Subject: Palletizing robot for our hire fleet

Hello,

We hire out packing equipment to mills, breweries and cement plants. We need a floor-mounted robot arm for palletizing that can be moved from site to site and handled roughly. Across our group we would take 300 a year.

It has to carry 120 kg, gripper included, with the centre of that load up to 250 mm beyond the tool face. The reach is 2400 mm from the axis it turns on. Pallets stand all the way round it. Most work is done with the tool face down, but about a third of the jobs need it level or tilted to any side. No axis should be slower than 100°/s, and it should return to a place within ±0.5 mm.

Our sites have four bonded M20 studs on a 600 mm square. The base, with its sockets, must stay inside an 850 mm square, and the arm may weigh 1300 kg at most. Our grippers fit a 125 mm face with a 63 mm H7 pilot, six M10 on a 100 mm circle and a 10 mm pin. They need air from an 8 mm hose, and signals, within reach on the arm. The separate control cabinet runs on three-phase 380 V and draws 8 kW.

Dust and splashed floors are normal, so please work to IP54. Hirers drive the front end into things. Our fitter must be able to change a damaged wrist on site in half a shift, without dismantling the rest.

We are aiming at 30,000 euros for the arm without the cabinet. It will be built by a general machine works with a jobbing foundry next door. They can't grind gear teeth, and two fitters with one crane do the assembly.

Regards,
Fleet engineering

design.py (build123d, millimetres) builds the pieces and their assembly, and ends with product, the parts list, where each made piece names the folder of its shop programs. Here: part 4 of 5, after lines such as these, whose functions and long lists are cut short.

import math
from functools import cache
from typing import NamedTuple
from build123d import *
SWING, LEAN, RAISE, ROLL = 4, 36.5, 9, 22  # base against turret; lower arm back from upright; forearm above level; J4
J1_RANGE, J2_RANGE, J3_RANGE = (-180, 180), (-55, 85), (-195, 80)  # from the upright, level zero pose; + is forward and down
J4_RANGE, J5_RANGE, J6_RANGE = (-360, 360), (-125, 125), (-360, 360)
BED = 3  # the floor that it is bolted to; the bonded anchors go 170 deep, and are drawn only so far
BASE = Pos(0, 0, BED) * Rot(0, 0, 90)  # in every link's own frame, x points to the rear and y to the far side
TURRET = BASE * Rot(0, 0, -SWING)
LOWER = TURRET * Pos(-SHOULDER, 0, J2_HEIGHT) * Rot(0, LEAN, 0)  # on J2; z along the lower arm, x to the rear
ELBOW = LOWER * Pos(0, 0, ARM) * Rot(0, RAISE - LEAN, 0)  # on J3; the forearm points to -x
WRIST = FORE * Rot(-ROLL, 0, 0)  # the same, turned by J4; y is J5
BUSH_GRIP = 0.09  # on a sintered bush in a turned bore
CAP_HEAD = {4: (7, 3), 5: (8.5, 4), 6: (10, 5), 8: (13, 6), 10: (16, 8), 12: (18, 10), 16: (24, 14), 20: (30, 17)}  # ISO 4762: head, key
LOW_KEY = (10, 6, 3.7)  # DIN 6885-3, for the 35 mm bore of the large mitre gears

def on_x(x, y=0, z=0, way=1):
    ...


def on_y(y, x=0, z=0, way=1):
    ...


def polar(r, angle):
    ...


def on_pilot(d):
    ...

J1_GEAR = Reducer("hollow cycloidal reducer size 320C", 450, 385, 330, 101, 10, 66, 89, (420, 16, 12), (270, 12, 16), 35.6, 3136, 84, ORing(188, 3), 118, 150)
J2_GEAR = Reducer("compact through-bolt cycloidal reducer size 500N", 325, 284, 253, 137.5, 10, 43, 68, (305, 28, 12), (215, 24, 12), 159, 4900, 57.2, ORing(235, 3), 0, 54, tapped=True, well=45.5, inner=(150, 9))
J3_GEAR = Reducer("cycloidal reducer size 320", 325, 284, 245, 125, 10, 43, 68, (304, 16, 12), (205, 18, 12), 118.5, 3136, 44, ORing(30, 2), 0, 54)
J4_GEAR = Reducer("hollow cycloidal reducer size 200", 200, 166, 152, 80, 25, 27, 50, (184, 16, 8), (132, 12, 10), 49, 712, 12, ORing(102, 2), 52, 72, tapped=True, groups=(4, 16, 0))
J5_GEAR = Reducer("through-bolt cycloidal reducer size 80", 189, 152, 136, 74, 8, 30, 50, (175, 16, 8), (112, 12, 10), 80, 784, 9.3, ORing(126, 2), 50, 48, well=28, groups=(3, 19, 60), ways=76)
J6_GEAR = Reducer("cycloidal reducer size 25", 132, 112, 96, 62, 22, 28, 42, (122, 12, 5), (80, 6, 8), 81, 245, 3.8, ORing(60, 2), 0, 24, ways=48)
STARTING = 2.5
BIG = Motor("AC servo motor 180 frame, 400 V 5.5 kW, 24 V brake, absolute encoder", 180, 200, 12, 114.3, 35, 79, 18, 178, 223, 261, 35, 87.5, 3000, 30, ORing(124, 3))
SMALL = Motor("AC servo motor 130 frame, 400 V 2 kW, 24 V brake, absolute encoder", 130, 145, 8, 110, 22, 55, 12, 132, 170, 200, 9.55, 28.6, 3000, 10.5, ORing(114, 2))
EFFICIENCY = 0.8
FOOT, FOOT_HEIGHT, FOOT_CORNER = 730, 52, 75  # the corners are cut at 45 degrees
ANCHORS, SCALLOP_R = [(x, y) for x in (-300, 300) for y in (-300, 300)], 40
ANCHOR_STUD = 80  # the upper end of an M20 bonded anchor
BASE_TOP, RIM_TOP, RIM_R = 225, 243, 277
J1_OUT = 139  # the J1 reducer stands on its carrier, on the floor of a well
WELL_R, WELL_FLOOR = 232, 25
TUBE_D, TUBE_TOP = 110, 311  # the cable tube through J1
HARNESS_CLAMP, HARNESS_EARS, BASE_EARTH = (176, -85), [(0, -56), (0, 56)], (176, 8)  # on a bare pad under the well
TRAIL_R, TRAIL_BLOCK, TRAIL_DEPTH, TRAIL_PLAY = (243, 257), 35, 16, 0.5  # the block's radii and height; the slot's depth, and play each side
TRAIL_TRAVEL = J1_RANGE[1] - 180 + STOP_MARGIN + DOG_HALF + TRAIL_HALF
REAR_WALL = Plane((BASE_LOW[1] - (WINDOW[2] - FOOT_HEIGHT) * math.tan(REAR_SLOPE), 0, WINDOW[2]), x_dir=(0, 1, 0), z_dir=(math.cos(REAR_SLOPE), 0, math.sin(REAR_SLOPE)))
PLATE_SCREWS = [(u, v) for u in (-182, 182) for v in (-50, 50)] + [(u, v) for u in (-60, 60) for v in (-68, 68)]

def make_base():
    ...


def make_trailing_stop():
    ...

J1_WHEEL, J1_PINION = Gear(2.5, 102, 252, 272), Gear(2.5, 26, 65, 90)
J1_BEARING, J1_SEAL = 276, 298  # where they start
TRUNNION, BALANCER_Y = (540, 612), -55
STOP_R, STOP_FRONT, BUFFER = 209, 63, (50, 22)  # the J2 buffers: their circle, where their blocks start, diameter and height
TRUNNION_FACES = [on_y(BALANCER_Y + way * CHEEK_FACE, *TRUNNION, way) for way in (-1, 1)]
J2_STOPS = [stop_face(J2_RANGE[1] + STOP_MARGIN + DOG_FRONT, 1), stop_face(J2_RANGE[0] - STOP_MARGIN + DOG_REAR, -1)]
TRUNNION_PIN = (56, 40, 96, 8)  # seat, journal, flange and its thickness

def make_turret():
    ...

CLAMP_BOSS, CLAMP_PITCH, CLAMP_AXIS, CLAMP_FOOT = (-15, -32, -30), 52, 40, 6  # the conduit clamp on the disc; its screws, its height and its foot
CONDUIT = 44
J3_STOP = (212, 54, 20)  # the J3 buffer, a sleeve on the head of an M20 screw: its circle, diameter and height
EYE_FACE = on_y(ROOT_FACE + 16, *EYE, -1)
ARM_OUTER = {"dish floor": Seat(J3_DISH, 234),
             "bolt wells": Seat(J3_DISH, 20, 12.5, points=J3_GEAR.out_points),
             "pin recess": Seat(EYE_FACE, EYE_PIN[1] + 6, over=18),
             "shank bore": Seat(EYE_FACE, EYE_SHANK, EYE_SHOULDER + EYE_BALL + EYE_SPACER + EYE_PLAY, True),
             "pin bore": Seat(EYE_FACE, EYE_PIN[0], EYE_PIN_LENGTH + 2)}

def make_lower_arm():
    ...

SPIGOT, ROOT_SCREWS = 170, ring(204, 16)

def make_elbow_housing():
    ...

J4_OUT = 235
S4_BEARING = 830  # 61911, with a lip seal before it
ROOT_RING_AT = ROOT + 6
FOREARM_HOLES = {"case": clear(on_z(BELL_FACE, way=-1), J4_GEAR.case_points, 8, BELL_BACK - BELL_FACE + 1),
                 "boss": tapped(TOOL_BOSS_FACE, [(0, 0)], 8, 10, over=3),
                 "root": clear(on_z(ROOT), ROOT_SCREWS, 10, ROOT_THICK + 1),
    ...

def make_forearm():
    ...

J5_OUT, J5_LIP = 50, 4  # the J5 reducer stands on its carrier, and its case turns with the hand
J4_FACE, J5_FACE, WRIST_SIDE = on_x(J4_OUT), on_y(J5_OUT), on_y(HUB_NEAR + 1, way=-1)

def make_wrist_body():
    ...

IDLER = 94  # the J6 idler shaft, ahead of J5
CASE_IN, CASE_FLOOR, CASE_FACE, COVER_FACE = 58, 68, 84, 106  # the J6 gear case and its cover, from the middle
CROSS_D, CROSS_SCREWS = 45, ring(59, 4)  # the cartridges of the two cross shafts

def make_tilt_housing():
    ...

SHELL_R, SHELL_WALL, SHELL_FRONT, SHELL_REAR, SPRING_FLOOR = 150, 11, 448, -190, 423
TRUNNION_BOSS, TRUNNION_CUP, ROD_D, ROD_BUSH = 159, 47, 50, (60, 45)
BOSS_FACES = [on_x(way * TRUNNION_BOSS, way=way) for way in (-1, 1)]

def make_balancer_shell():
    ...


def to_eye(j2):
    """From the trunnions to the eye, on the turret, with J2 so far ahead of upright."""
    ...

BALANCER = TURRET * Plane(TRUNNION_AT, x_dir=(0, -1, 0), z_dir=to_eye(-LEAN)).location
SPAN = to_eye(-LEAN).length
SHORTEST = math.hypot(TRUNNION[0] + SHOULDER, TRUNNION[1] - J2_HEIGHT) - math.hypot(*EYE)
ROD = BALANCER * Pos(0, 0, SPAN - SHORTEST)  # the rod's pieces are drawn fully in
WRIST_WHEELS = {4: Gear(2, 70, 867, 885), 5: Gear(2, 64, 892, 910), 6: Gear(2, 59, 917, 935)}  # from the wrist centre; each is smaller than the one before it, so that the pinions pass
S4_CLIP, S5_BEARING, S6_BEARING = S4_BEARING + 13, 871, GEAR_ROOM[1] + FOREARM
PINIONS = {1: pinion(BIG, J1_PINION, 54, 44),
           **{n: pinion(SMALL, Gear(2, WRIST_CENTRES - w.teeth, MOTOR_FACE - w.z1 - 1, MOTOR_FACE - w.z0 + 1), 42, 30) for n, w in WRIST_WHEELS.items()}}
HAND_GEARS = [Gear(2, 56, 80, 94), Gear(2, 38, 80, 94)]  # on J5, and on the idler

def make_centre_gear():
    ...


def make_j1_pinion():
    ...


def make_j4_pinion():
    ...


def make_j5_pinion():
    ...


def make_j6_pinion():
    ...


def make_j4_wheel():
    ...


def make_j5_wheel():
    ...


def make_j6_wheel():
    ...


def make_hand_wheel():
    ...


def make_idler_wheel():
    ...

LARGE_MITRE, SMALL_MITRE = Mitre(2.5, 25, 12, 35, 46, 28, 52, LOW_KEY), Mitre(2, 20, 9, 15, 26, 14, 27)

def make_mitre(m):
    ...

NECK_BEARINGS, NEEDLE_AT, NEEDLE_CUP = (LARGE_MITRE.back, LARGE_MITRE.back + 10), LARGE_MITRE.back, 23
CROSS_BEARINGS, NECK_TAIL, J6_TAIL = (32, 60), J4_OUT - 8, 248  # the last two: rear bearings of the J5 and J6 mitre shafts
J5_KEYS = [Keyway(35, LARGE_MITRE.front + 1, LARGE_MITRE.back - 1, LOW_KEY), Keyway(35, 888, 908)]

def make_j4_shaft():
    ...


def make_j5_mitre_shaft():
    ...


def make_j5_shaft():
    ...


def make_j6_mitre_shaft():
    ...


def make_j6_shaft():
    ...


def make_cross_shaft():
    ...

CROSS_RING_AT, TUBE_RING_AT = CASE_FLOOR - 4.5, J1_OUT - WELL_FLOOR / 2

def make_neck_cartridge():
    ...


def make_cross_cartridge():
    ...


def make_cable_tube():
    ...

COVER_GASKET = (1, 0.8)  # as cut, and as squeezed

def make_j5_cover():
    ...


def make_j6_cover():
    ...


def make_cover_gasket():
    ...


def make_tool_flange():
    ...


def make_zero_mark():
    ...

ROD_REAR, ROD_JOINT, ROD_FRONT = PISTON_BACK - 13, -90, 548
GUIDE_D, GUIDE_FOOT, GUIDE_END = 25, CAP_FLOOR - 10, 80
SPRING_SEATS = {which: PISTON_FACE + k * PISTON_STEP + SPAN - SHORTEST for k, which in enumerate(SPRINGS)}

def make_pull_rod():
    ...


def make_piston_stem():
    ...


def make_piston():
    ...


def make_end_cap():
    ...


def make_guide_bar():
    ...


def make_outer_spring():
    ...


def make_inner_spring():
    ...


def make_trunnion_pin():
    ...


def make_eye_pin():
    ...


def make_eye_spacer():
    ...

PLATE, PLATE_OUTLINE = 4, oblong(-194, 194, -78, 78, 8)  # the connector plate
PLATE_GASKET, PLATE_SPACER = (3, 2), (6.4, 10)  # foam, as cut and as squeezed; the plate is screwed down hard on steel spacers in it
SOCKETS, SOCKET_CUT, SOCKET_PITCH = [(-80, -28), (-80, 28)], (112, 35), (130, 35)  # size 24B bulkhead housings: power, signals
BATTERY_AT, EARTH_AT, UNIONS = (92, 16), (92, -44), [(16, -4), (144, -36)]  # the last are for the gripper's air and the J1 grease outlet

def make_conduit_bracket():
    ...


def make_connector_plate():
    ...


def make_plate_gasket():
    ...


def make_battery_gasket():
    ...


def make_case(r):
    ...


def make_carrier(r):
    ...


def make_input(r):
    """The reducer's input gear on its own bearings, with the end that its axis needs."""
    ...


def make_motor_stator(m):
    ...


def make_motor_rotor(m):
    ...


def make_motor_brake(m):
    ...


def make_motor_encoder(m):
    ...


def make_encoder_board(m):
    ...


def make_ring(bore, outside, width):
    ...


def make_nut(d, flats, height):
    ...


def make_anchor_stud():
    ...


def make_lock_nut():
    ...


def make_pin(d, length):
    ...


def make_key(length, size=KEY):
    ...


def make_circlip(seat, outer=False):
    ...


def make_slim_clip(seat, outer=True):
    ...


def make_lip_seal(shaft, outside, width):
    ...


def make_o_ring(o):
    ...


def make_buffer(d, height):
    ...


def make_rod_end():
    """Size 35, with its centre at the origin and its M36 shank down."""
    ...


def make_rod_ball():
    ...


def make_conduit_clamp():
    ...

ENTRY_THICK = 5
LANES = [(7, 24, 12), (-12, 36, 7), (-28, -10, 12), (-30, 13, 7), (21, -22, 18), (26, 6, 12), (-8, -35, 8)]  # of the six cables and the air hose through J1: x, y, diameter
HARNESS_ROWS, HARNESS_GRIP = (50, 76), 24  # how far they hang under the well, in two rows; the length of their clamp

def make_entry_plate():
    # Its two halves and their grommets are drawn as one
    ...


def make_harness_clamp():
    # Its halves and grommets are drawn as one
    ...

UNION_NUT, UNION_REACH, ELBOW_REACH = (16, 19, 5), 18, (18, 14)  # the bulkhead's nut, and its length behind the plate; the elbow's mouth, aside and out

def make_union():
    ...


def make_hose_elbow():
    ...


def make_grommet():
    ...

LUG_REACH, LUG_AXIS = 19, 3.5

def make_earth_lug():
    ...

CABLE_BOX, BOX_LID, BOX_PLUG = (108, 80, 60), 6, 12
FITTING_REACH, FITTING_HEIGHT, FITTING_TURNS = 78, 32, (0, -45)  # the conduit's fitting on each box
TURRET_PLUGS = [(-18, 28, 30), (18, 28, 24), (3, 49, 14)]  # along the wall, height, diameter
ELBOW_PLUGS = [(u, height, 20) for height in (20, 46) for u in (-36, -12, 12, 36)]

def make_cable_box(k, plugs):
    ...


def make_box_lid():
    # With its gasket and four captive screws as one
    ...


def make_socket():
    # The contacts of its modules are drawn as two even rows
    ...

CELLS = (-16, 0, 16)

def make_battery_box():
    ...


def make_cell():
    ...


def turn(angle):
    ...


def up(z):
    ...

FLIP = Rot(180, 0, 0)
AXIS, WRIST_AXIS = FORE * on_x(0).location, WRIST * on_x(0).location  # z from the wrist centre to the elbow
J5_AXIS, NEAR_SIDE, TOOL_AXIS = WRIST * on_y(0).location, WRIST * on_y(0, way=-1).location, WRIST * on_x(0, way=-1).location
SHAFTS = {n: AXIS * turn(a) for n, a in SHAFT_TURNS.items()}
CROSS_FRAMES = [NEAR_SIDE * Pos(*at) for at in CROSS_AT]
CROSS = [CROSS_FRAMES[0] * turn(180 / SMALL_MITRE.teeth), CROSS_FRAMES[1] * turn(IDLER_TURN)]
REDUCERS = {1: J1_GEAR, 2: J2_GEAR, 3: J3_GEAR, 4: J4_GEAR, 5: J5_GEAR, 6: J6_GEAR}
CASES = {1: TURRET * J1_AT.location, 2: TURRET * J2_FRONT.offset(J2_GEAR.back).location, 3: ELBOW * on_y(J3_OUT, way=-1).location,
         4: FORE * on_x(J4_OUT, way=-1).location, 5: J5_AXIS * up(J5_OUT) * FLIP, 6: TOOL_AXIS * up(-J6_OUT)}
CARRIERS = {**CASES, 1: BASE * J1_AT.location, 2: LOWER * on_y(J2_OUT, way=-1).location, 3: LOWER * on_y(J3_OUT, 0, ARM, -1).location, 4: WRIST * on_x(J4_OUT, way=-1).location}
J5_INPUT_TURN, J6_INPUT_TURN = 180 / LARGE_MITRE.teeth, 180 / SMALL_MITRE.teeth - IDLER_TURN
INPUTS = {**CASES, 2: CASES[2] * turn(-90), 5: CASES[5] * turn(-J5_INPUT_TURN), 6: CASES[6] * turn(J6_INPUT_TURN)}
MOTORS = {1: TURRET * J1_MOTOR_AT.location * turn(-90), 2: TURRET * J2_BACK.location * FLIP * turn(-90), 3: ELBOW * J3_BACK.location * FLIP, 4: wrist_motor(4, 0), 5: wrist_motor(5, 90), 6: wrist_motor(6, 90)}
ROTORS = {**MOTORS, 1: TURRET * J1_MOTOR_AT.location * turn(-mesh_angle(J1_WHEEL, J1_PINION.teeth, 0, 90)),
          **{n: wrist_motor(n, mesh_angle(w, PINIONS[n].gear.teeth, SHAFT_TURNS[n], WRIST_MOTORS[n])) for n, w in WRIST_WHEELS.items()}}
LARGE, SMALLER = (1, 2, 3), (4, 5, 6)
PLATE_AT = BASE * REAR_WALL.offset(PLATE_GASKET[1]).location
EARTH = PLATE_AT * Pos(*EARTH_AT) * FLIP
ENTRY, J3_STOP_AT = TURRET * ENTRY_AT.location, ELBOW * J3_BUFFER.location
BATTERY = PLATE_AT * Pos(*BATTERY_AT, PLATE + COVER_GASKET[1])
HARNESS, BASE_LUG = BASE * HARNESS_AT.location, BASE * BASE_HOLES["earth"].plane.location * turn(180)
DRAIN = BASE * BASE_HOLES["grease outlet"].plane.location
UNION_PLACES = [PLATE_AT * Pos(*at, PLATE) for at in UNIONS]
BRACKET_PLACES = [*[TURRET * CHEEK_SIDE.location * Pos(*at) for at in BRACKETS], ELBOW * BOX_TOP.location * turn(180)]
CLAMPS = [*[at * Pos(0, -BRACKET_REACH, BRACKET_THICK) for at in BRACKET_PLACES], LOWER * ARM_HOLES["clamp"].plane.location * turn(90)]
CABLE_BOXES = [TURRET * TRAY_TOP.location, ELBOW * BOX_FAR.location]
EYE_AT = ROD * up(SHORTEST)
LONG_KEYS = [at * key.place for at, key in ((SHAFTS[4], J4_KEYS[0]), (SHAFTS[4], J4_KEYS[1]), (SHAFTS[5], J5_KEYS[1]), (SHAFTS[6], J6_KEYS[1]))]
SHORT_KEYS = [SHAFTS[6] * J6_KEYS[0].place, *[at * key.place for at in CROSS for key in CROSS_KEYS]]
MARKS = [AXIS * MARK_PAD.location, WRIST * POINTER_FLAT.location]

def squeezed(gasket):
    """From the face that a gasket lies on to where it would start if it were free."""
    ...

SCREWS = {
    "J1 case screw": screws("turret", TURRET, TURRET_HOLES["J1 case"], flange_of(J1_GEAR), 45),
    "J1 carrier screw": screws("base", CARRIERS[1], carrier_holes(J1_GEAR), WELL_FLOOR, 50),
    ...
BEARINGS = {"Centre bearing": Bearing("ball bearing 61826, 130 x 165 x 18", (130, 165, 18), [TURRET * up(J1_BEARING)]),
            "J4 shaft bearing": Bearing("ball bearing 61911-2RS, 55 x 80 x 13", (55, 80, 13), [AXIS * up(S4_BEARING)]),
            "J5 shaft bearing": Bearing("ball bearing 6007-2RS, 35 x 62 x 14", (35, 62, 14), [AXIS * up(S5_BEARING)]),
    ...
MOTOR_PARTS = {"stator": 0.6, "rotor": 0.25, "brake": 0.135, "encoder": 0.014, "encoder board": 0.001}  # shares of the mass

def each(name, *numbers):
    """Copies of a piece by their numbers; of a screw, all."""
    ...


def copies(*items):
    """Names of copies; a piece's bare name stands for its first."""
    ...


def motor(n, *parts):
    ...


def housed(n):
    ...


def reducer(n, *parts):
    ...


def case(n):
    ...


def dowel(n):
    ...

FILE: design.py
def carrier(n):
    return copies(reducer(n, "carrier"), f"J{n} carrier O-ring", dowel(n))


def rings(name, *numbers):
    return each(f"{name} inner ring", *numbers) + each(f"{name} outer ring", *numbers)


MEMBERS = {
    "base": ["Base", carrier(1)],
    "trailing stop": ["Trailing stop"],
    "turret": ["Turret", case(1), case(2), housed(1), housed(2), "Centre bearing outer ring", "Cable tube seal", "Cable entry plate", each("J2 buffer", 1, 2), each("Trunnion pin", 1, 2),
               each("Conduit bracket", 1, 2), each("Conduit clamp", 1, 2), "Turret cable box", "Turret box lid"],
    "J1 centre gear": ["Centre gear", reducer(1, "input"), "Centre bearing inner ring"],
    "J1 rotor": [motor(1, "rotor"), "J1 pinion", "J1 end washer"],
    "lower arm": ["Lower arm", carrier(2), carrier(3), "Eye pin", "Eye spacer", "Rod end ball", "Conduit clamp-4"],
    "J2 rotor": [motor(2, "rotor"), reducer(2, "input")],
    "balancer": ["Balancer shell", "End cap", "Guide bar", "Rod bush", each("Trunnion bearing", 1, 2), "Outer spring", "Inner spring"],
    "pull rod": ["Pull rod", "Piston stem", "Piston", "Piston nut", "Guide bush", "Rod end nut", "Rod end"],
    "elbow": ["Elbow housing", "Forearm", case(3), case(4), *[housed(n) for n in (3, *SMALLER)], "J3 buffer", "J3 stop washer", "Forearm dowel", "Forearm O-ring", "J4 shaft seal", "Forearm circlip",
              "J4 shaft bearing outer ring", "J6 shaft bearing outer ring", "Zero mark-1", "Conduit bracket-3", "Conduit clamp-3", "Elbow cable box", "Elbow box lid"],
    "J3 rotor": [motor(3, "rotor"), reducer(3, "input")],
    **{f"J{n} rotor": [motor(n, "rotor"), f"J{n} pinion", f"Wrist end washer-{n - 3}"] for n in SMALLER},
    "J4 shaft": ["J4 shaft", "J4 wheel", each("Long key", 1, 2), "J4 shaft circlip", "J4 wheel circlip", reducer(4, "input"), "J4 shaft bearing inner ring", "J5 shaft bearing outer ring"],
    "J5 shaft": ["J5 shaft", "J5 mitre shaft", "J5 wheel", "Mitre key", "Long key-3", "J5 shaft circlip", "J5 shaft bearing inner ring", each("Neck bearing inner ring", 1, 2), "Neck tail bearing inner ring",
                 "Needle bearing", "J6 tail bearing outer ring", "J5 mitre shaft circlip", "J5 mitre gear-1"],
    "J6 shaft": ["J6 shaft", "J6 mitre shaft", "J6 wheel", "Long key-4", "Short key-1", "J6 shaft circlip", "J6 shaft bearing inner ring", "J6 tail bearing inner ring", "J6 mitre shaft circlip", "J6 mitre gear-1"],
    "wrist": ["Wrist body", carrier(4), carrier(5), "Neck cartridge", "Neck circlip", each("Neck bearing outer ring", 1, 2), "Neck tail bearing outer ring", "Wrist seal", "Zero mark-2"],
    "J5 input": [reducer(5, "input"), "J5 mitre gear-2"],
    "hand": ["Tilt housing", case(5), case(6), "J5 cover", "J6 cover", "Cover gasket", each("Cross cartridge", 1, 2), each("Cartridge O-ring", 1, 2), each("Cartridge circlip", 1, 2), each("Cross bearing outer ring", 1, 2, 3, 4)],
    "cross shaft": ["Cross shaft-1", each("Short key", 2, 3), "Cross shaft circlip-1", "Hand wheel", "J6 mitre gear-2", each("Cross bearing inner ring", 1, 2)],
    "idler": ["Cross shaft-2", each("Short key", 4, 5), "Cross shaft circlip-2", "Idler wheel", "J6 mitre gear-3", each("Cross bearing inner ring", 3, 4)],
    "J6 input": [reducer(6, "input"), "J6 mitre gear-4"],
    "flange": ["Tool flange", carrier(6)],
}
BODIES = {body: copies(*members, *[each(name) for name, s in SCREWS.items() if s.body == body]) for body, members in MEMBERS.items()}

PRESSED = [*[(dowel(n), reducer(n, "carrier")) for n in REDUCERS], ("Forearm dowel", "Elbow housing"),
           ("Centre bearing inner ring", "Centre gear"), ("Cable tube seal", "Turret"), ("J4 shaft seal", "Forearm"), ("Wrist seal", "Wrist body"), ("J3 buffer", "J3 stop screw"),
           ("Rod bush", "Balancer shell"), ("Guide bush", "Piston stem"), ("Trunnion bearing-1", "Balancer shell"), ("Trunnion bearing-2", "Balancer shell"),
           ("J4 shaft bearing outer ring", "Forearm"), ("J4 shaft bearing inner ring", "J4 shaft"), ("J4 wheel", "J4 shaft"), ("J5 shaft bearing outer ring", "J4 wheel"),
           ("J5 shaft bearing inner ring", "J5 shaft"), ("J5 wheel", "J5 shaft"), ("J5 mitre gear-1", "J5 mitre shaft"), ("Needle bearing", "J5 mitre shaft"),
           ("Neck tail bearing inner ring", "J5 mitre shaft"), ("Neck tail bearing outer ring", "Neck cartridge"), ("J6 tail bearing inner ring", "J6 mitre shaft"), ("J6 tail bearing outer ring", "J5 mitre shaft"),
           ("J6 shaft bearing outer ring", "Elbow housing"), ("J6 shaft bearing inner ring", "J6 shaft"), ("J6 wheel", "J6 shaft"), ("J6 mitre gear-1", "J6 mitre shaft"),
           ("J5 mitre gear-2", "J5 reducer input"), ("J6 mitre gear-4", "J6 reducer input"), ("Hand wheel", "Cross shaft-1"), ("Idler wheel", "Cross shaft-2"),
           *[pair for k in (1, 2) for pair in ((f"Neck bearing inner ring-{k}", "J5 mitre shaft"), (f"Neck bearing outer ring-{k}", "Neck cartridge"), (f"J6 mitre gear-{k + 1}", f"Cross shaft-{k}"))],
           *[pair for k in (1, 2, 3, 4) for pair in ((f"Cross bearing inner ring-{k}", f"Cross shaft-{(k + 1) // 2}"), (f"Cross bearing outer ring-{k}", f"Cross cartridge-{(k + 1) // 2}"))]]
RETAINED = [("Centre bearing outer ring", "Turret")]  # with retaining compound, since no press reaches the ring behind its gear
CLIPPED = [("J4 shaft circlip", "J4 shaft"), ("J5 shaft circlip", "J5 shaft"), ("J6 shaft circlip", "J6 shaft"), ("Forearm circlip", "Forearm"), ("Neck circlip", "Neck cartridge"),
           ("J4 wheel circlip", "J4 wheel"), ("J5 mitre shaft circlip", "J5 mitre shaft"), ("J6 mitre shaft circlip", "J6 mitre shaft"),
           *[pair for k in (1, 2) for pair in ((f"Cross shaft circlip-{k}", f"Cross shaft-{k}"), (f"Cartridge circlip-{k}", f"Cross cartridge-{k}"))],
           *[(cell, "Battery box") for cell in each("Encoder cell", 1, 2, 3)], ("Battery grommet", "Connector plate")]


# ---------------------------------------------------------------------------------------------- axes and gear trains
def point(frame, *at):
    return list((frame * Pos(*at or (0, 0, 0))).position)


def heading(frame, *way):
    return list((frame * Pos(*way or (0, 0, 1))).position - frame.position)


def hinge(name, on, moves, frame, span=None, now=0, **more):
    """About the frame's z; span is the axis's range from its zero, and now is where it stands."""
    return {"name": name, "type": "hinge", "on": on, "moves": moves, "at": point(frame), "axis": heading(frame), **({"range": [a - now for a in span]} if span else {}), **more}


def spins(body, on, frame):
    return hinge(body, on, body, frame)


def rod_slope(j2):
    return math.degrees(math.asin(to_eye(j2).normalized().Z))


# The controller ends every range; J1 to J3 have stops just beyond. It also interlocks J2 and J3 by a two-channel safety limit, since with the lower arm leaning back
# the forearm would meet the balancer, and leaning forward the floor. Each range is listed whole, without that interlock
JOINTS = [hinge("J1", "base", "turret", TURRET * up(J1_OUT), J1_RANGE, -SWING),
          hinge("J2", "turret", "lower arm", CASES[2], J2_RANGE, -LEAN),
          hinge("J3", "lower arm", "elbow", CASES[3], J3_RANGE, LEAN - RAISE),
          hinge("J4", "elbow", "wrist", AXIS * up(J4_OUT), J4_RANGE, -ROLL),
          hinge("J5", "wrist", "hand", J5_AXIS * up(J5_OUT), J5_RANGE),
          hinge("J6", "hand", "flange", CASES[6], J6_RANGE),
          spins("J1 centre gear", "turret", TURRET * up(J1_WHEEL.z0)), spins("J1 rotor", "turret", ROTORS[1] * FLIP),
          spins("J2 rotor", "turret", ROTORS[2]), spins("J3 rotor", "elbow", ROTORS[3]),
          *[spins(f"J{n} rotor", "elbow", ROTORS[n] * FLIP) for n in SMALLER],
          spins("J4 shaft", "elbow", AXIS * up(S4_BEARING)), spins("J5 shaft", "wrist", AXIS * up(NECK_BEARINGS[1])), spins("J6 shaft", "elbow", AXIS * up(S6_BEARING)),
          spins("J5 input", "hand", J5_AXIS * up(J5_OUT)), spins("cross shaft", "hand", CROSS[0] * up(CROSS_BEARINGS[1])), spins("idler", "hand", CROSS[1] * up(CROSS_BEARINGS[1])), spins("J6 input", "hand", CASES[6]),
          hinge("trailing stop", "base", "trailing stop", BASE * up(RIM_TOP), (-TRAIL_TRAVEL, TRAIL_TRAVEL)),  # it lies loose in its slot, and the turret keeps it in
          hinge("trunnions", "turret", "balancer", TURRET * on_y(BALANCER_Y, *TRUNNION).location, (rod_slope(J2_RANGE[0]) - 1, rod_slope(J2_RANGE[1]) + 1), rod_slope(-LEAN)),
          {"name": "pull rod", "type": "slide", "on": "balancer", "moves": "pull rod", "at": point(BALANCER, 0, 0, SHELL_FRONT), "axis": heading(BALANCER), "range": [SHORTEST - SPAN - 1, to_eye(J2_RANGE[1]).length - SPAN + 1]}]


def geared(follows, drive, ratio, *between, **more):
    return {"follows": follows, "drive": drive, "ratio": ratio, "between": copies(*between), **more}


def reduced(n, follows, sign=1):
    return geared(follows, f"J{n}", sign * REDUCERS[n].ratio, reducer(n, "input", "carrier"), unit=True)


SPUR = {1: J1_WHEEL.teeth / J1_PINION.teeth, 2: 1, 3: 1, **{n: w.teeth / PINIONS[n].gear.teeth for n, w in WRIST_WHEELS.items()}}
HAND_RATIO = HAND_GEARS[1].teeth / HAND_GEARS[0].teeth
# Turning J4 also turns the gears of J5 and J6, and turning J5 those of J6; the controller adds these turns to the motors'.
COUPLES = [reduced(1, "J1 centre gear", -1), geared("J1 rotor", "J1 centre gear", -SPUR[1], "J1 pinion", "Centre gear"),
           reduced(2, "J2 rotor"), reduced(3, "J3 rotor", -1), reduced(4, "J4 shaft"), reduced(6, "J6 input"),
           geared("J5 input", "J5", -J5_GEAR.ratio - 1, reducer(5, "input", "carrier"), unit=True),  # against the case, which itself turns once
           geared("J5 shaft", "J5 input", -J5_GEAR.ratio / (J5_GEAR.ratio + 1), each("J5 mitre gear", 1, 2)),
           geared("idler", "J6 input", -1, each("J6 mitre gear", 3, 4)),
           geared("cross shaft", "idler", -HAND_RATIO, "Hand wheel", "Idler wheel"),
           geared("J6 shaft", "cross shaft", -1, each("J6 mitre gear", 1, 2)),
           *[geared(f"J{n} rotor", f"J{n} shaft", -SPUR[n], f"J{n} pinion", f"J{n} wheel") for n in SMALLER]]
SPEEDS = {1: 114, 2: 120, 3: 149, 4: 114, 5: 110, 6: 153}


def drive(n):
    """What the motor gives through its gearing, as far as the reducer bears it."""
    m, ratio = BIG if n in LARGE else SMALL, REDUCERS[n].ratio * SPUR[n] * (HAND_RATIO if n == 6 else 1)
    return {"joint": f"J{n}", "by": motor(n, "stator", "rotor"), "brake": True, "speed": min(SPEEDS[n], int(6 * m.rpm / ratio)),
            "rated": int(min(m.torque * ratio * EFFICIENCY, REDUCERS[n].torque)), "peak": int(min(m.peak * ratio * EFFICIENCY, STARTING * REDUCERS[n].torque)),
            **({"with": f"J{n - 1}"} if n > 4 else {})}  # the J6 motor turns with J4 as well as with J5


# ---------------------------------------------------------------------------------------------- order of assembly
def first(*items):
    return {"put": copies(*items)}


def put(frame, travel, *items):
    """It comes from the frame's +z side when travel is positive."""
    return {"put": copies(*items), "from": heading(frame, 0, 0, math.copysign(1, travel)), "travel": abs(travel)}


def slid(copy, *moves):
    """Along several straight moves, each (frame, x, y, z), counted from its place outward."""
    return {"put": copies(copy), "path": [heading(*move) for move in moves]}


def reached(name):
    """Screws round the forearm's axis that are brought in from the side."""
    s = SCREWS[name]
    outward = [(AXIS.inverse() * place).position for place in s.places]
    return [slid(copy, (place, 0, 0, s.length + 2), (AXIS, 2 * at.X, 2 * at.Y, 0)) for copy, place, at in zip(each(name), s.places, outward)]


def driven(*names, travel=None):
    """Screws, a step for each way that they point."""
    steps = {}
    for name in names:
        for copy, place in zip(each(name), SCREWS[name].places):
            way = tuple(round(v, 4) + 0.0 for v in heading(place))
            steps.setdefault((name, way), put(place, travel or SCREWS[name].length + 30))["put"].append(copy)
    return list(steps.values())


def group(name, *steps):
    return {"group": name, "steps": [s for step in steps for s in (step if isinstance(step, list) else [step])]}


def mount_motor(n):
    """The motor with its O-ring and pinion, then onto its seat."""
    washer = "J1 end washer" if n == 1 else f"Wrist end washer-{n - 3}"
    fitted = [put(ROTORS[n], 90, f"J{n} pinion"), put(ROTORS[n], 60, washer), *driven(f"J{n} pinion screw", travel=70)] if n in PINIONS else []
    return [group(f"J{n} motor", first(motor(n, *MOTOR_PARTS)), put(MOTORS[n], 100, motor(n, "O-ring")), *fitted), put(MOTORS[n], -160, f"@J{n} motor"), *driven(f"J{n} motor screw")]


def ready_reducer(n, *more):
    return group(f"J{n} reducer", first(reducer(n)), put(CASES[n], 30, dowel(n)), put(CASES[n], -90, f"J{n} O-ring"), put(CASES[n], 20, f"J{n} carrier O-ring"), *more)


def keyed(frame, *keys):
    return put(frame * on_x(0).location, 20, *keys)


def cross_unit(k):
    at, bearings = CROSS[k - 1], [rings("Cross bearing", 2 * k - 1), rings("Cross bearing", 2 * k)]
    return group(f"cross unit {k}",
                 group(f"cross spindle {k}", first(f"Cross shaft-{k}"), put(at, -40, bearings[0]), put(at, 50, bearings[1])),
                 first(f"Cross cartridge-{k}"), put(at, -45, f"Cartridge O-ring-{k}"), put(at, 80, f"@cross spindle {k}"), put(at, 40, f"Cartridge circlip-{k}"),
                 keyed(at, each("Short key", 2 * k, 2 * k + 1)), put(at, -20, f"J6 mitre gear-{k + 1}"))


def bracket(k):
    return [put(BRACKET_PLACES[k - 1], 30, f"Conduit bracket-{k}"), put(CLAMPS[k - 1], 30, f"Conduit clamp-{k}")]


# The base is on a stand until it is anchored. The balancer is closed in a guarded press. With the lower arm at the dead point, 10 degrees forward,
# two M12 x 60 screws in the end cap jack its rod out until the eye pin slides in; it is unloaded for service in the same way.
# The centre bearing is pressed onto its gear on the press's table; its outer ring, whose load stands still, slides into the turret, in retaining compound, with the J1 reducer.
# The wheels are pressed onto the long shafts while their front ends stand on the press's table. Harness and grease go in last; each grease chamber has an inlet and an outlet.
ORDER = group(
    "robot",
    first("Base"), put(BASE, 30, "Trailing stop"),
    group("turret", first("Turret"), put(TURRET, 60, "Cable tube seal"), group("centre gear", first("Centre gear"), put(TURRET, 40, rings("Centre bearing", 1))),
          ready_reducer(1, put(TURRET, 40, "@centre gear"), driven("Centre gear screw")), put(TURRET, -120, "@J1 reducer"), driven("J1 case screw"),
          *[put(TURRET * face.location, 20, f"J2 buffer-{k}") for k, face in enumerate(J2_STOPS, 1)], put(CABLE_BOXES[0], 30, "Turret cable box", "Turret box lid"), driven("Turret box screw", "J1 grease plug", "J2 grease plug", "Deck plug")),
    put(TURRET, 200, "@turret"), driven("J1 carrier screw"),
    group("cable tube", first("Cable tube"), put(BASE, 200, "Cable tube O-ring")), put(BASE, -330, "@cable tube"), driven("Cable tube screw"), put(ENTRY, 30, "Cable entry plate"), driven("Entry plate screw"),
    put(DRAIN, 130, "Grease elbow"), put(HARNESS, 130, "Harness clamp"), put(BASE_LUG, 130, "Earth lug-2"), driven("Harness clamp screw", "Base earth screw", travel=130),
    *[put(BASE, 90, each(f"Anchor {name}", 1, 2, 3, 4)) for name in ("stud", "washer", "nut")],
    mount_motor(1),
    group("lower arm", first("Lower arm"), ready_reducer(2), put(CASES[2], -120, "@J2 reducer"), driven("J2 carrier screw", travel=160)),
    put(CASES[2], 480, "@lower arm"), driven("J2 case screw"), mount_motor(2),
    group("balancer",
          group("pull rod", first("Pull rod"), put(ROD, -40, "Piston stem"), put(ROD, -50, "Guide bush"), put(ROD, -60, "Piston"), put(ROD, -30, "Piston nut")),
          group("end cap", first("End cap"), put(BALANCER, 80, "Guide bar"), driven("Guide bar screw", "Jack hole screw")),
          first("Balancer shell"), put(BALANCER, 60, "Rod bush"), *[put(BALANCER * face.location, 40, f"Trunnion bearing-{k}") for k, face in enumerate(BOSS_FACES, 1)],
          put(BALANCER, -700, "Outer spring", "Inner spring"), put(BALANCER, -900, "@pull rod"), put(BALANCER, -340, "@end cap"), driven("End cap screw"),
          group("rod end", first("Rod end", "Rod end ball"), put(BALANCER, -50, "Rod end nut")), put(BALANCER, 70, "@rod end")),
    put(LOWER * EYE_FACE.location, 160, "Eye spacer"), put(BALANCER, -900, "@balancer"), *[put(TURRET * face.location, 80, f"Trunnion pin-{k}") for k, face in enumerate(TRUNNION_FACES, 1)], driven("Near trunnion screw", "Far trunnion screw"),
    put(LOWER * EYE_FACE.location, 240, "Eye pin"), driven("Eye pin screw"),
    group("elbow", first("Elbow housing"), put(AXIS, -40, "Forearm dowel"), put(J3_STOP_AT, 30, "J3 stop washer"), driven("J3 stop screw"), put(J3_STOP_AT, 30, "J3 buffer"),
          ready_reducer(3), put(CASES[3], 100, "@J3 reducer"), driven("J3 case screw", "J3 grease plug", "Gear box grease plug")),
    put(CASES[3], -100, "@elbow"), driven("J3 carrier screw", travel=100), mount_motor(3),
    group("arm unit", first("Forearm"), put(AXIS, 70, "Forearm O-ring"), driven("J4 grease plug"), put(MARKS[0], 20, "Zero mark-1"), driven("Forearm mark screw"),
          group("J4 shaft", first("J4 shaft"), keyed(SHAFTS[4], "Long key-1")), put(AXIS, 600, "@J4 shaft"),
          put(AXIS, 60, "J4 shaft seal"), put(AXIS, 60, rings("J4 shaft bearing", 1)), put(AXIS, 40, "Forearm circlip", "J4 shaft circlip"), slid("Long key-2", (SHAFTS[4], 3.5, 0, 0), (AXIS, 0, 0, 40)), put(AXIS, 40, "J4 wheel"),
          group("J5 shaft", first("J5 shaft"), put(AXIS, 60, rings("J5 shaft bearing", 1))), put(AXIS, 660, "@J5 shaft"), put(AXIS, 40, "J4 wheel circlip"),
          slid("Long key-3", (SHAFTS[5], 3.5, 0, 0), (AXIS, 0, 0, 40)), put(AXIS, 40, "J5 wheel"), put(AXIS, 20, "J5 shaft circlip"),
          group("J6 shaft", first("J6 shaft"), keyed(SHAFTS[6], "Long key-4"), put(AXIS, 50, "J6 wheel"), put(AXIS, 30, rings("J6 shaft bearing", 1)), put(AXIS, 20, "J6 shaft circlip")), put(AXIS, 660, "@J6 shaft")),
    put(AXIS, -200, "@arm unit"), reached("Forearm screw"),
    group("wrist",
          group("wrist drive", first("J5 mitre shaft"), put(AXIS, -40, "Needle bearing"),
                group("neck", first("Neck cartridge"), put(AXIS, -40, rings("Neck bearing", 2)), put(AXIS, -30, rings("Neck bearing", 1)), put(AXIS, -20, "Neck circlip")), put(AXIS, -220, "@neck"),
                put(AXIS, 70, rings("Neck tail bearing", 1)), slid("Mitre key", (SHAFTS[5], 4, 0, 0), (AXIS, 0, 0, -40)), put(AXIS, -30, "J5 mitre gear-1"),
                group("J6 mitre shaft", first("J6 mitre shaft"), put(AXIS, 100, rings("J6 tail bearing", 1)), put(AXIS, 90, "J6 mitre shaft circlip")), put(AXIS, 300, "@J6 mitre shaft"), put(AXIS, 90, "J5 mitre shaft circlip"),
                slid("Short key-1", (SHAFTS[6], 3.5, 0, 0), (AXIS, 0, 0, -40)), put(AXIS, -20, "J6 mitre gear-1")),
          first("Wrist body"), put(NEAR_SIDE, 20, "Wrist seal"), put(AXIS, 260, "@wrist drive"), driven("Neck cartridge screw", "Wrist grease plug"),
          ready_reducer(4), put(AXIS, 120, "@J4 reducer"), reached("J4 carrier screw"),
          put(TOOL_AXIS, 220, "Tilt housing"),
          ready_reducer(5, put(J5_AXIS, -30, "J5 mitre gear-2")), put(J5_AXIS, 100, "@J5 reducer"), driven("J5 carrier screw", travel=100),
          put(J5_AXIS, 40, "J5 cover"), driven("J5 case screw", "J5 grease plug"),
          cross_unit(1), cross_unit(2), put(NEAR_SIDE, 90, "@cross unit 1"), put(NEAR_SIDE, 90, "@cross unit 2"), driven("Cross cartridge screw"),
          put(NEAR_SIDE, 30, "Hand wheel"), put(NEAR_SIDE, 30, "Idler wheel"), put(NEAR_SIDE, 20, each("Cross shaft circlip", 1, 2)), put(NEAR_SIDE, 30, "Cover gasket"), put(NEAR_SIDE, 40, "J6 cover"), driven("J6 cover screw"),
          ready_reducer(6, put(TOOL_AXIS, -20, "J6 mitre gear-4")), put(TOOL_AXIS, 60, "@J6 reducer"), driven("J6 case screw", "Hand grease plug"),
          put(TOOL_AXIS, 40, "Tool flange"), driven("Flange screw", "J6 grease plug"),
          put(MARKS[1], 20, "Zero mark-2"), driven("Wrist mark screw")),
    put(AXIS, -100, "@wrist"), reached("J4 case screw"),
    *[mount_motor(n) for n in SMALLER],
    *[bracket(k) for k in (1, 2, 3)], put(CLAMPS[3], 20, "Conduit clamp-4"), put(CABLE_BOXES[1], 30, "Elbow cable box", "Elbow box lid"),
    driven("Turret bracket screw", "Elbow bracket screw", "Turret clamp screw", "Elbow clamp screw", "Arm clamp screw", "Elbow box screw"),
    group("connector plate", first("Connector plate"), put(PLATE_AT, 40, "Power socket", "Signal socket"), put(PLATE_AT, 20, "Battery grommet"), put(PLATE_AT, 20, "Battery gasket"),
          put(PLATE_AT, 40, each("Bulkhead union", 1, 2)), put(PLATE_AT, -30, each("Bulkhead nut", 1, 2)),
          group("batteries", first("Battery box"), put(PLATE_AT, -30, each("Encoder cell", 1, 2, 3))), put(PLATE_AT, 30, "@batteries"), driven("Socket screw", "Battery box screw", "Earth screw"),
          put(EARTH, 20, "Earth lug-1"), put(EARTH, 20, "Earth nut")),
    put(PLATE_AT, 20, "Plate gasket"), put(PLATE_AT, 20, each("Plate spacer", *range(1, len(PLATE_SCREWS) + 1))), put(PLATE_AT, 40, "@connector plate"), driven("Plate screw"))["steps"]


# ---------------------------------------------------------------------------------------------- cables
# Rails, all from the controller's cabinet through the two sockets on the base:
#   motor power: six inverter channels on 3 x 380 V, 8 kW together, behind an isolator and 25 A fuses; each trips on overcurrent and on its motor's heat.
#     J1 to J3 15 A, 37 A peak, 4 x 2.5 mm2; J4 to J6 6 A, 18 A peak, 4 x 1 mm2.
#   brakes: 24 V, 1 A each, from the brake relays, on a pair in each motor's power cable. The stop buttons on cabinet and pendant cut the drives and drop the brakes.
#   encoders: 5 V, 0.2 A each, with their serial line, from each drive, in a shielded cable of their own.
#   encoder back-up: 3.6 V, 0.3 mA, from the three cells on the connector plate, through their diodes and fuse into the signal socket. They are changed with the power on.
#   gripper: 24 V, 2 A, fused, with two inputs and two outputs, in the signal trunk to the M12 socket of the elbow's box; air at 6 bar in an 8 mm hose from the plate's union to the outlet beside it.
#   earth: from the power socket to a lug on the base's bare pad and another on the connector plate, and in each power cable to its motor's case and the two boxes.
# Between the entry plate on the turret and the clamp in the base the cables lie in a loop of 1 m or more, so J1 twists them by 180 degrees a metre at most, and not at the sockets.
# The conduit lies in a wave inside the lower arm, whose 100 mm of slack it draws on as J3 turns.
# J1 and J2 have their own cables from the sockets. J3 to J6 share a power and a signal trunk, which run with the hose to the turret's box, through the conduit to the elbow's box, and part there.
LOOP_AT, LOOP_R = -172, 112  # the loop's turn under the well


def cable(d, *runs, finish="black rubber"):
    """Each run is a body, a frame and points in that frame."""
    bodies, spots = zip(*[(body, (frame * Pos(*at)).position) for body, frame, *points in runs for at in points])
    legs = [b - a for a, b in zip(spots, spots[1:])]
    ways = [legs[0], *[a * (b.length / a.length) + b * (a.length / b.length) for a, b in zip(legs, legs[1:])], legs[-1]]
    return {"d": d, "finish": finish, "through": [[body, list(at), list(way.normalized())] for body, at, way in zip(bodies, spots, ways)]}

def through_j1(lane):
    """From the clamp under the well, round the loop, up the cable tube and through the entry plate."""
    (x, y, _), ceiling = LANES[lane], J1_OUT - WELL_FLOOR
    bend, grip = HARNESS_ROWS[x > 0], [(way * HARNESS_GRIP / 2, y, HARNESS_ROWS[x > 0]) for way in (1.5, 1, -1, -1.5)]
    loop = [(LOOP_AT + u, v - LOOP_R, ceiling - bend) for angle in (280, 225, 180, 135, 100) for u, v in [polar(LOOP_R + y, angle)]]
    rise = [(x - bend + u, y, ceiling + v) for angle in (-90, -60, -30, 0) for u, v in [polar(bend, angle)]]
    return [("base", HARNESS, *grip), ("base", BASE, (HARNESS_CLAMP[0] - 80, HARNESS_CLAMP[1] - y - 14, ceiling - bend), *loop, (x - bend - 16, y, ceiling - bend), *rise, (x, y, ceiling + 16)),
            ("turret", ENTRY, (x, y, -14), (x, y, ENTRY_THICK - 2), (x, y, ENTRY_THICK))]


def from_socket(k, lane):
    x, y, _ = LANES[lane]
    return [("base", PLATE_AT, *[(HARNESS_CLAMP[1] - y, SOCKETS[k][1] + (-7 if x > 0 else 9), PLATE - behind) for behind in (18, 24)]), *through_j1(lane)]


def from_union(k):
    return "base", UNION_PLACES[k], (0, 0, -PLATE - UNION_REACH), (0, 0, -PLATE - UNION_REACH - 6)


def from_lug(frame):
    return "base", frame, (-LUG_REACH, 0, LUG_AXIS), (-LUG_REACH - 4, 0, LUG_AXIS)


def into_motor(n, plug):
    x, y, z = (BIG if n in LARGE else SMALL).plugs[plug]
    return "turret" if n < 3 else "elbow", MOTORS[n], (x, y + 8, z), (x, y, z)


def box_plug(k, u, height):
    at = [(-CABLE_BOX[0] / 2 - BOX_PLUG - lead, u, height) for lead in (8, 0)] if k == 0 else [(u, CABLE_BOX[1] / 2 + BOX_PLUG + lead, height) for lead in (0, 8)]
    return ("turret", "elbow")[k], CABLE_BOXES[k], *at


def fitting(k, *reaches):
    return ("turret", "elbow")[k], CABLE_BOXES[k], *[(*polar(FITTING_REACH + r, FITTING_TURNS[k]), FITTING_HEIGHT) for r in reaches]


def through_clamp(k, body, way=1):
    return body, CLAMPS[k], (-12 * way, 0, CLAMP_AXIS), (12 * way, 0, CLAMP_AXIS)


def elbow_lead(n, plug, gland, *points):
    return cable((12 if n == 3 else 10, 7)[plug], box_plug(1, *ELBOW_PLUGS[gland][:2]), ("elbow", ELBOW, *points), into_motor(n, plug))


CABLES = [
    cable(12, *from_socket(0, 0), ("turret", TURRET, (13, 26, 347), (97, 63, 379), (116, 94, 370), (121, 171, 393), (105, 255, 451)), into_motor(1, 0)),
    cable(7, *from_socket(1, 1), ("turret", TURRET, (6, 46, 370), (75, 54, 395), (102, 110, 410), (104, 180, 490), (84, 218, 546)), into_motor(1, 1)),
    cable(12, *from_socket(0, 2), ("turret", TURRET, (-33, -8, 345), (-103, 86, 379), (-103, 103, 375), (-111, 239, 416), (-175, 316, 460)), into_motor(2, 0)),
    cable(7, *from_socket(1, 3), ("turret", TURRET, (-42, 28, 374), (-87, 60, 391), (-102, 140, 408), (-108, 280, 445), (-180, 400, 500)), into_motor(2, 1)),
    cable(18, *from_socket(0, 4), ("turret", TURRET, (26, -20, 350), (72, 1, 394), (149, 32, 374), (161, 35, 366)), box_plug(0, *TURRET_PLUGS[0][:2])),
    cable(12, *from_socket(1, 5), ("turret", TURRET, (35, 11, 354), (149, 62, 356), (163, 66, 345), (275, 79, 349)), box_plug(0, *TURRET_PLUGS[1][:2])),
    cable(CONDUIT, fitting(0, 0, 20), ("turret", TURRET, (550, 43, 428), (658, -102, 378), (602, -239, 346)), through_clamp(1, "turret", -1), through_clamp(0, "turret", -1),
          ("turret", TURRET, (-20, -318, 316), (-136, -338, 256), (-230, -346, 223), (-395, -322, 227), (-465, -265, 276)),
          ("lower arm", LOWER, (-22, -122, -189)), through_clamp(3, "lower arm"),
          ("lower arm", LOWER, (-12, -66, 89), (5, -59, 142), (43, -74, 237), (55, -137, 323), (19, -204, 394), (-19, -228, 444), (-65, -231, 551), (-48, -216, 663), (-26, -218, 729), (-4, -233, 781), (-9, -281, 899)),
          ("elbow", ELBOW, (-96, -313, 36), (-141, -307, 78), (-187, -286, 110), (-260, -208, 176), (-320, -123, 337), (-328, -88, 368)), through_clamp(2, "elbow", -1), ("elbow", ELBOW, (-328, 83, 386), (-288, 135, 346)), fitting(1, 12, 0), finish="#15152a plastic"),
    elbow_lead(3, 0, 4, (-49, 196, 164), (16, 203, 110), (88, 190, 109), (114, 113, 103), (109, 87, 74)),
    elbow_lead(3, 1, 0, (-72, 165, 170), (-33, 184, 102), (-6, 180, 88), (56, 170, 65)),
    elbow_lead(4, 0, 5, (-65, 211, 192), (-60, 211, 83), (-53, 199, 73), (-11, 161, 82)),
    elbow_lead(4, 1, 1, (2, 165, 204), (63, 168, 180), (72, 182, 159), (83, 170, 98), (85, 137, 98)),
    elbow_lead(5, 0, 7, (-60, 192, 276), (-20, 190, 340), (-2, 156, 376)),
    elbow_lead(5, 1, 2, (-50, 163, 242), (20, 166, 290), (78, 142, 342)),
    elbow_lead(6, 0, 3, (-85, 163, 262), (-56, 159, 365), (-56, 150, 377), (-38, 61, 396), (-24, 32, 392)),
    elbow_lead(6, 1, 6, (-50, 190, 240), (40, 190, 280), (110, 140, 340), (116, 60, 358), (96, 4, 353)),
    cable(4, ("base", PLATE_AT, (*BATTERY_AT, PLATE), (*BATTERY_AT, -3), (*BATTERY_AT, -6), (70, 18, -32), (-10, 26, -44), (-30, 28, -26), (-32, 28, PLATE - 18)), finish="red plastic"),
    cable(5, from_lug(EARTH), ("base", PLATE_AT, (42, -42, -21), (2, -37, -47), (-24, -37, -38), (-32, -37, -18), (-32, -37, PLATE - 18)), finish="green plastic"),
    cable(5, from_lug(BASE_LUG), ("base", BASE, (240, -8, 112)), ("base", PLATE_AT, (-34, -19, -18), (-34, -19, PLATE - 18)), finish="green plastic"),
    cable(8, from_union(0), ("base", BASE, (270, -8, 88)), *through_j1(6), ("turret", TURRET, (1, -35, 345), (64, -30, 360), (147, -7, 341), (234, 40, 365)), box_plug(0, *TURRET_PLUGS[2][:2]), finish="blue plastic"),
    cable(8, from_union(1), ("base", DRAIN, *[(ELBOW_REACH[0] + lead, 0, ELBOW_REACH[1]) for lead in (50, 0)]), finish="white plastic"),  # the J1 grease outlet
]


if __name__ == "__main__":
    assembly = Compound(children=[
        BASE * make_base(),  # Base-1
        *[BASE * Pos(*at, FOOT_HEIGHT - 2) * make_ring(21, 37, 3) for at in ANCHORS],  # Anchor washer
        *[BASE * Pos(*at, FOOT_HEIGHT + 1) * make_nut(20, 30, 18) for at in ANCHORS],  # Anchor nut
        *[BASE * Pos(*at, ANCHOR_STUD - BED) * make_anchor_stud() for at in ANCHORS],  # Anchor stud
        BASE * make_cable_tube(),  # Cable tube-1
        BASE * up(RIM_TOP - TRAIL_DEPTH) * make_trailing_stop(),  # Trailing stop-1
        HARNESS * make_harness_clamp(),  # Harness clamp-1
        DRAIN * make_hose_elbow(),  # Grease elbow-1
        BASE * up(TUBE_RING_AT) * make_o_ring(on_pilot(TUBE_D)),  # Cable tube O-ring-1
        PLATE_AT * make_connector_plate(),  # Connector plate-1
        BASE * REAR_WALL.location * squeezed(PLATE_GASKET) * make_plate_gasket(),  # Plate gasket-1
        *[BASE * REAR_WALL.location * Pos(*at) * make_ring(*PLATE_SPACER, PLATE_GASKET[1]) for at in PLATE_SCREWS],  # Plate spacer
        *[at * make_union() for at in UNION_PLACES],  # Bulkhead union
        *[at * up(-PLATE - UNION_NUT[2]) * make_nut(*UNION_NUT) for at in UNION_PLACES],  # Bulkhead nut
        PLATE_AT * Pos(*BATTERY_AT) * make_grommet(),  # Battery grommet-1
        *[at * make_earth_lug() for at in (EARTH, BASE_LUG)],  # Earth lug
        EARTH * up(1) * make_nut(6, 10, 5.2),  # Earth nut-1
        PLATE_AT * Pos(*SOCKETS[0], PLATE) * make_socket(),  # Power socket-1
        PLATE_AT * Pos(*SOCKETS[1], PLATE) * make_socket(),  # Signal socket-1
        BATTERY * make_battery_box(),  # Battery box-1
        PLATE_AT * Pos(*BATTERY_AT, PLATE) * squeezed(COVER_GASKET) * make_battery_gasket(),  # Battery gasket-1
        *[BATTERY * on_x(-25.15, v, 9).location * make_cell() for v in CELLS],  # Encoder cell

        TURRET * make_turret(),  # Turret-1
        TURRET * make_centre_gear(),  # Centre gear-1
        TURRET * up(J1_SEAL) * make_lip_seal(TUBE_D, 130, 12),  # Cable tube seal-1
        ENTRY * make_entry_plate(),  # Cable entry plate-1
        *[TURRET * face.location * make_buffer(*BUFFER) for face in J2_STOPS],  # J2 buffer
        *[TURRET * face.location * make_trunnion_pin() for face in TRUNNION_FACES],  # Trunnion pin
        LOWER * make_lower_arm(),  # Lower arm-1
        LOWER * EYE_FACE.location * make_eye_pin(),  # Eye pin-1
        LOWER * EYE_FACE.offset(-ARM_OUTER["shank bore"].depth).location * make_eye_spacer(),  # Eye spacer-1

        BALANCER * make_balancer_shell(),  # Balancer shell-1
        BALANCER * make_end_cap(),  # End cap-1
        BALANCER * make_guide_bar(),  # Guide bar-1
        BALANCER * up(SHELL_FRONT - ROD_BUSH[1]) * make_ring(ROD_D, ROD_BUSH[0] + BUSH_GRIP, ROD_BUSH[1]),  # Rod bush-1
        *[BALANCER * face.offset(-21).location * make_ring(TRUNNION_PIN[1], TRUNNION_CUP, 20) for face in BOSS_FACES],  # Trunnion bearing
        BALANCER * up(SPRING_SEATS["outer"]) * make_outer_spring(),  # Outer spring-1
        BALANCER * up(SPRING_SEATS["inner"]) * make_inner_spring(),  # Inner spring-1
        ROD * make_pull_rod(),  # Pull rod-1
        ROD * make_piston_stem(),  # Piston stem-1
        ROD * make_piston(),  # Piston-1
        ROD * up(ROD_REAR) * make_lock_nut(),  # Piston nut-1
        ROD * up(ROD_REAR) * make_ring(GUIDE_D, 34 + BUSH_GRIP, 30),  # Guide bush-1
        ROD * up(ROD_FRONT) * make_nut(36, 55, 18),  # Rod end nut-1
        EYE_AT * make_rod_end(),  # Rod end-1
        EYE_AT * make_rod_ball(),  # Rod end ball-1

        ELBOW * make_elbow_housing(),  # Elbow housing-1
        J3_STOP_AT * make_ring(21, 37, 3),  # J3 stop washer-1
        J3_STOP_AT * up(3) * make_ring(CAP_HEAD[20][0] - 0.5, *J3_STOP[1:]),  # J3 buffer-1
        AXIS * make_forearm(),  # Forearm-1
        AXIS * up(ROOT_RING_AT) * make_o_ring(on_pilot(SPIGOT)),  # Forearm O-ring-1
        AXIS * FOREARM_HOLES["dowel"].places(-11)[0] * make_pin(8, 24),  # Forearm dowel-1
        AXIS * up(S4_BEARING - 4) * FLIP * make_lip_seal(58, 72, 8),  # J4 shaft seal-1
        AXIS * up(S4_CLIP) * make_slim_clip(80),  # Forearm circlip-1
        SHAFTS[4] * make_j4_shaft(),  # J4 shaft-1
        SHAFTS[5] * make_j5_shaft(),  # J5 shaft-1
        SHAFTS[6] * make_j6_shaft(),  # J6 shaft-1
        SHAFTS[5] * make_j5_mitre_shaft(),  # J5 mitre shaft-1
        SHAFTS[6] * make_j6_mitre_shaft(),  # J6 mitre shaft-1
        SHAFTS[4] * up(S5_BEARING + 14) * make_slim_clip(62),  # J4 wheel circlip-1
        SHAFTS[5] * up(J6_TAIL + 5) * make_slim_clip(26),  # J5 mitre shaft circlip-1
        SHAFTS[6] * up(J6_TAIL + 5) * make_slim_clip(17, False),  # J6 mitre shaft circlip-1
        SHAFTS[4] * make_j4_wheel(),  # J4 wheel-1
        SHAFTS[5] * make_j5_wheel(),  # J5 wheel-1
        SHAFTS[6] * make_j6_wheel(),  # J6 wheel-1
        *[at * make_key(20) for at in LONG_KEYS],  # Long key
        *[at * make_key(10) for at in SHORT_KEYS],  # Short key
        SHAFTS[5] * J5_KEYS[0].place * make_key(22, LOW_KEY),  # Mitre key-1
        SHAFTS[4] * up(S4_CLIP) * make_circlip(55),  # J4 shaft circlip-1
        SHAFTS[5] * up(WRIST_WHEELS[5].z1) * make_circlip(35),  # J5 shaft circlip-1
        SHAFTS[6] * up(S6_BEARING + 10) * make_circlip(17),  # J6 shaft circlip-1
        AXIS * up(NEEDLE_AT) * make_ring(17, NEEDLE_CUP, 12),  # Needle bearing-1

        WRIST * make_wrist_body(),  # Wrist body-1
        WRIST_AXIS * make_neck_cartridge(),  # Neck cartridge-1
        WRIST_AXIS * up(NECK_BEARINGS[0] - 2) * make_slim_clip(55),  # Neck circlip-1
        WRIST * WRIST_SIDE.offset(-8).location * make_lip_seal(CROSS_D, 62, 8),  # Wrist seal-1
        *[at * make_zero_mark() for at in MARKS],  # Zero mark
        SHAFTS[5] * make_mitre(LARGE_MITRE),  # J5 mitre gear-1
        J5_AXIS * turn(J5_INPUT_TURN) * make_mitre(LARGE_MITRE),  # J5 mitre gear-2
        *[at * make_mitre(SMALL_MITRE) for at in (SHAFTS[6], *CROSS, TOOL_AXIS * up(IDLER) * turn(J6_INPUT_TURN))],  # J6 mitre gear
        WRIST * make_tilt_housing(),  # Tilt housing-1
        J5_AXIS * make_j5_cover(),  # J5 cover-1
        NEAR_SIDE * up(COVER_GASKET[1]) * make_j6_cover(),  # J6 cover-1
        NEAR_SIDE * up(CASE_FACE) * squeezed(COVER_GASKET) * make_cover_gasket(),  # Cover gasket-1
        *[at * up(CROSS_RING_AT) * make_o_ring(on_pilot(CROSS_D)) for at in CROSS_FRAMES],  # Cartridge O-ring
        *[at * make_cross_cartridge() for at in CROSS_FRAMES],  # Cross cartridge
        *[at * up(CROSS_BEARINGS[1] + 10) * make_circlip(35, True) for at in CROSS_FRAMES],  # Cartridge circlip
        *[at * make_cross_shaft() for at in CROSS],  # Cross shaft
        *[at * up(HAND_GEARS[0].z1) * make_circlip(15) for at in CROSS],  # Cross shaft circlip
        CROSS[0] * make_hand_wheel(),  # Hand wheel-1
        CROSS[1] * make_idler_wheel(),  # Idler wheel-1
        TOOL_AXIS * make_tool_flange(),  # Tool flange-1

        CASES[1] * make_case(J1_GEAR),  # J1 reducer case-1
        CARRIERS[1] * make_carrier(J1_GEAR),  # J1 reducer carrier-1
        INPUTS[1] * make_input(J1_GEAR),  # J1 reducer input-1
        CASES[1] * up(-J1_GEAR.back - 6) * make_o_ring(on_pilot(J1_GEAR.pilot)),  # J1 O-ring-1
        CARRIERS[1] * J1_GEAR.face_ring.in_face * make_o_ring(J1_GEAR.face_ring),  # J1 carrier O-ring-1
        CASES[2] * make_case(J2_GEAR),  # J2 reducer case-1
        CARRIERS[2] * make_carrier(J2_GEAR),  # J2 reducer carrier-1
        INPUTS[2] * make_input(J2_GEAR),  # J2 reducer input-1
        CASES[2] * up(-J2_GEAR.back - 6) * make_o_ring(on_pilot(J2_GEAR.pilot)),  # J2 O-ring-1
        CARRIERS[2] * J2_GEAR.face_ring.in_face * make_o_ring(J2_GEAR.face_ring),  # J2 carrier O-ring-1
        CASES[3] * make_case(J3_GEAR),  # J3 reducer case-1
        CARRIERS[3] * make_carrier(J3_GEAR),  # J3 reducer carrier-1
        INPUTS[3] * make_input(J3_GEAR),  # J3 reducer input-1
        CASES[3] * up(-J3_GEAR.back - 6) * make_o_ring(on_pilot(J3_GEAR.pilot)),  # J3 O-ring-1
        CARRIERS[3] * J3_GEAR.face_ring.in_face * make_o_ring(J3_GEAR.face_ring),  # J3 carrier O-ring-1
        CASES[4] * make_case(J4_GEAR),  # J4 reducer case-1
        CARRIERS[4] * make_carrier(J4_GEAR),  # J4 reducer carrier-1
        INPUTS[4] * make_input(J4_GEAR),  # J4 reducer input-1
        CASES[4] * up(-J4_GEAR.back - 6) * make_o_ring(on_pilot(J4_GEAR.pilot)),  # J4 O-ring-1
        CARRIERS[4] * J4_GEAR.face_ring.in_face * make_o_ring(J4_GEAR.face_ring),  # J4 carrier O-ring-1
        CASES[5] * make_case(J5_GEAR),  # J5 reducer case-1
        CARRIERS[5] * make_carrier(J5_GEAR),  # J5 reducer carrier-1
        INPUTS[5] * make_input(J5_GEAR),  # J5 reducer input-1
        CASES[5] * up(-J5_GEAR.back - 6) * make_o_ring(on_pilot(J5_GEAR.pilot)),  # J5 O-ring-1
        CARRIERS[5] * J5_GEAR.face_ring.in_face * make_o_ring(J5_GEAR.face_ring),  # J5 carrier O-ring-1
        CASES[6] * make_case(J6_GEAR),  # J6 reducer case-1
        CARRIERS[6] * make_carrier(J6_GEAR),  # J6 reducer carrier-1
        INPUTS[6] * make_input(J6_GEAR),  # J6 reducer input-1
        CASES[6] * up(-J6_GEAR.back - 6) * make_o_ring(on_pilot(J6_GEAR.pilot)),  # J6 O-ring-1
        CARRIERS[6] * J6_GEAR.face_ring.in_face * make_o_ring(J6_GEAR.face_ring),  # J6 carrier O-ring-1
        *[CARRIERS[n] * Pos(*REDUCERS[n].dowel[0], -14) * make_pin(12, 28) for n in LARGE],  # Large dowel
        *[CARRIERS[n] * Pos(*REDUCERS[n].dowel[0], -10) * make_pin(6, 20) for n in SMALLER],  # Small dowel

        *[MOTORS[n] * make_motor_stator(BIG) for n in LARGE],  # Axis motor stator
        *[ROTORS[n] * make_motor_rotor(BIG) for n in LARGE],  # Axis motor rotor
        *[MOTORS[n] * make_motor_brake(BIG) for n in LARGE],  # Axis motor brake
        *[MOTORS[n] * make_motor_encoder(BIG) for n in LARGE],  # Axis motor encoder
        *[MOTORS[n] * make_encoder_board(BIG) for n in LARGE],  # Axis motor encoder board
        *[MOTORS[n] * BIG.face_ring.in_face * make_o_ring(BIG.face_ring) for n in LARGE],  # Axis motor O-ring
        *[MOTORS[n] * make_motor_stator(SMALL) for n in SMALLER],  # Wrist motor stator
        *[ROTORS[n] * make_motor_rotor(SMALL) for n in SMALLER],  # Wrist motor rotor
        *[MOTORS[n] * make_motor_brake(SMALL) for n in SMALLER],  # Wrist motor brake
        *[MOTORS[n] * make_motor_encoder(SMALL) for n in SMALLER],  # Wrist motor encoder
        *[MOTORS[n] * make_encoder_board(SMALL) for n in SMALLER],  # Wrist motor encoder board
        *[MOTORS[n] * SMALL.face_ring.in_face * make_o_ring(SMALL.face_ring) for n in SMALLER],  # Wrist motor O-ring
        ROTORS[1] * make_j1_pinion(),  # J1 pinion-1
        ROTORS[4] * make_j4_pinion(),  # J4 pinion-1
        ROTORS[5] * make_j5_pinion(),  # J5 pinion-1
        ROTORS[6] * make_j6_pinion(),  # J6 pinion-1
        ROTORS[1] * up(BIG.reach + 1.5) * make_ring(10.5, 43, 4),  # J1 end washer-1
        *[ROTORS[n] * up(SMALL.reach + 1.5) * make_ring(6.4, 29, 4) for n in SMALLER],  # Wrist end washer

        *BEARINGS["Centre bearing"].inner(),  # Centre bearing inner ring
        *BEARINGS["Centre bearing"].outer(),  # Centre bearing outer ring
        *BEARINGS["J4 shaft bearing"].inner(),  # J4 shaft bearing inner ring
        *BEARINGS["J4 shaft bearing"].outer(),  # J4 shaft bearing outer ring
        *BEARINGS["J5 shaft bearing"].inner(),  # J5 shaft bearing inner ring
        *BEARINGS["J5 shaft bearing"].outer(),  # J5 shaft bearing outer ring
        *BEARINGS["J6 shaft bearing"].inner(),  # J6 shaft bearing inner ring
        *BEARINGS["J6 shaft bearing"].outer(),  # J6 shaft bearing outer ring
        *BEARINGS["Neck bearing"].inner(),  # Neck bearing inner ring
        *BEARINGS["Neck bearing"].outer(),  # Neck bearing outer ring
        *BEARINGS["Neck tail bearing"].inner(),  # Neck tail bearing inner ring
        *BEARINGS["Neck tail bearing"].outer(),  # Neck tail bearing outer ring
        *BEARINGS["J6 tail bearing"].inner(),  # J6 tail bearing inner ring
        *BEARINGS["J6 tail bearing"].outer(),  # J6 tail bearing outer ring
        *BEARINGS["Cross bearing"].inner(),  # Cross bearing inner ring
        *BEARINGS["Cross bearing"].outer(),  # Cross bearing outer ring

        *[at * make_conduit_bracket() for at in BRACKET_PLACES],  # Conduit bracket
        *[at * make_conduit_clamp() for at in CLAMPS],  # Conduit clamp
        CABLE_BOXES[0] * make_cable_box(0, TURRET_PLUGS),  # Turret cable box-1
        CABLE_BOXES[1] * make_cable_box(1, ELBOW_PLUGS),  # Elbow cable box-1
        CABLE_BOXES[0] * up(CABLE_BOX[2]) * make_box_lid(),  # Turret box lid-1
        CABLE_BOXES[1] * up(CABLE_BOX[2]) * make_box_lid(),  # Elbow box lid-1

        *SCREWS["J1 case screw"].copies(),  # J1 case screw
        *SCREWS["J1 carrier screw"].copies(),  # J1 carrier screw
        *SCREWS["Centre gear screw"].copies(),  # Centre gear screw
        *SCREWS["Cable tube screw"].copies(),  # Cable tube screw
        *SCREWS["Entry plate screw"].copies(),  # Entry plate screw
        *SCREWS["J1 motor screw"].copies(),  # J1 motor screw
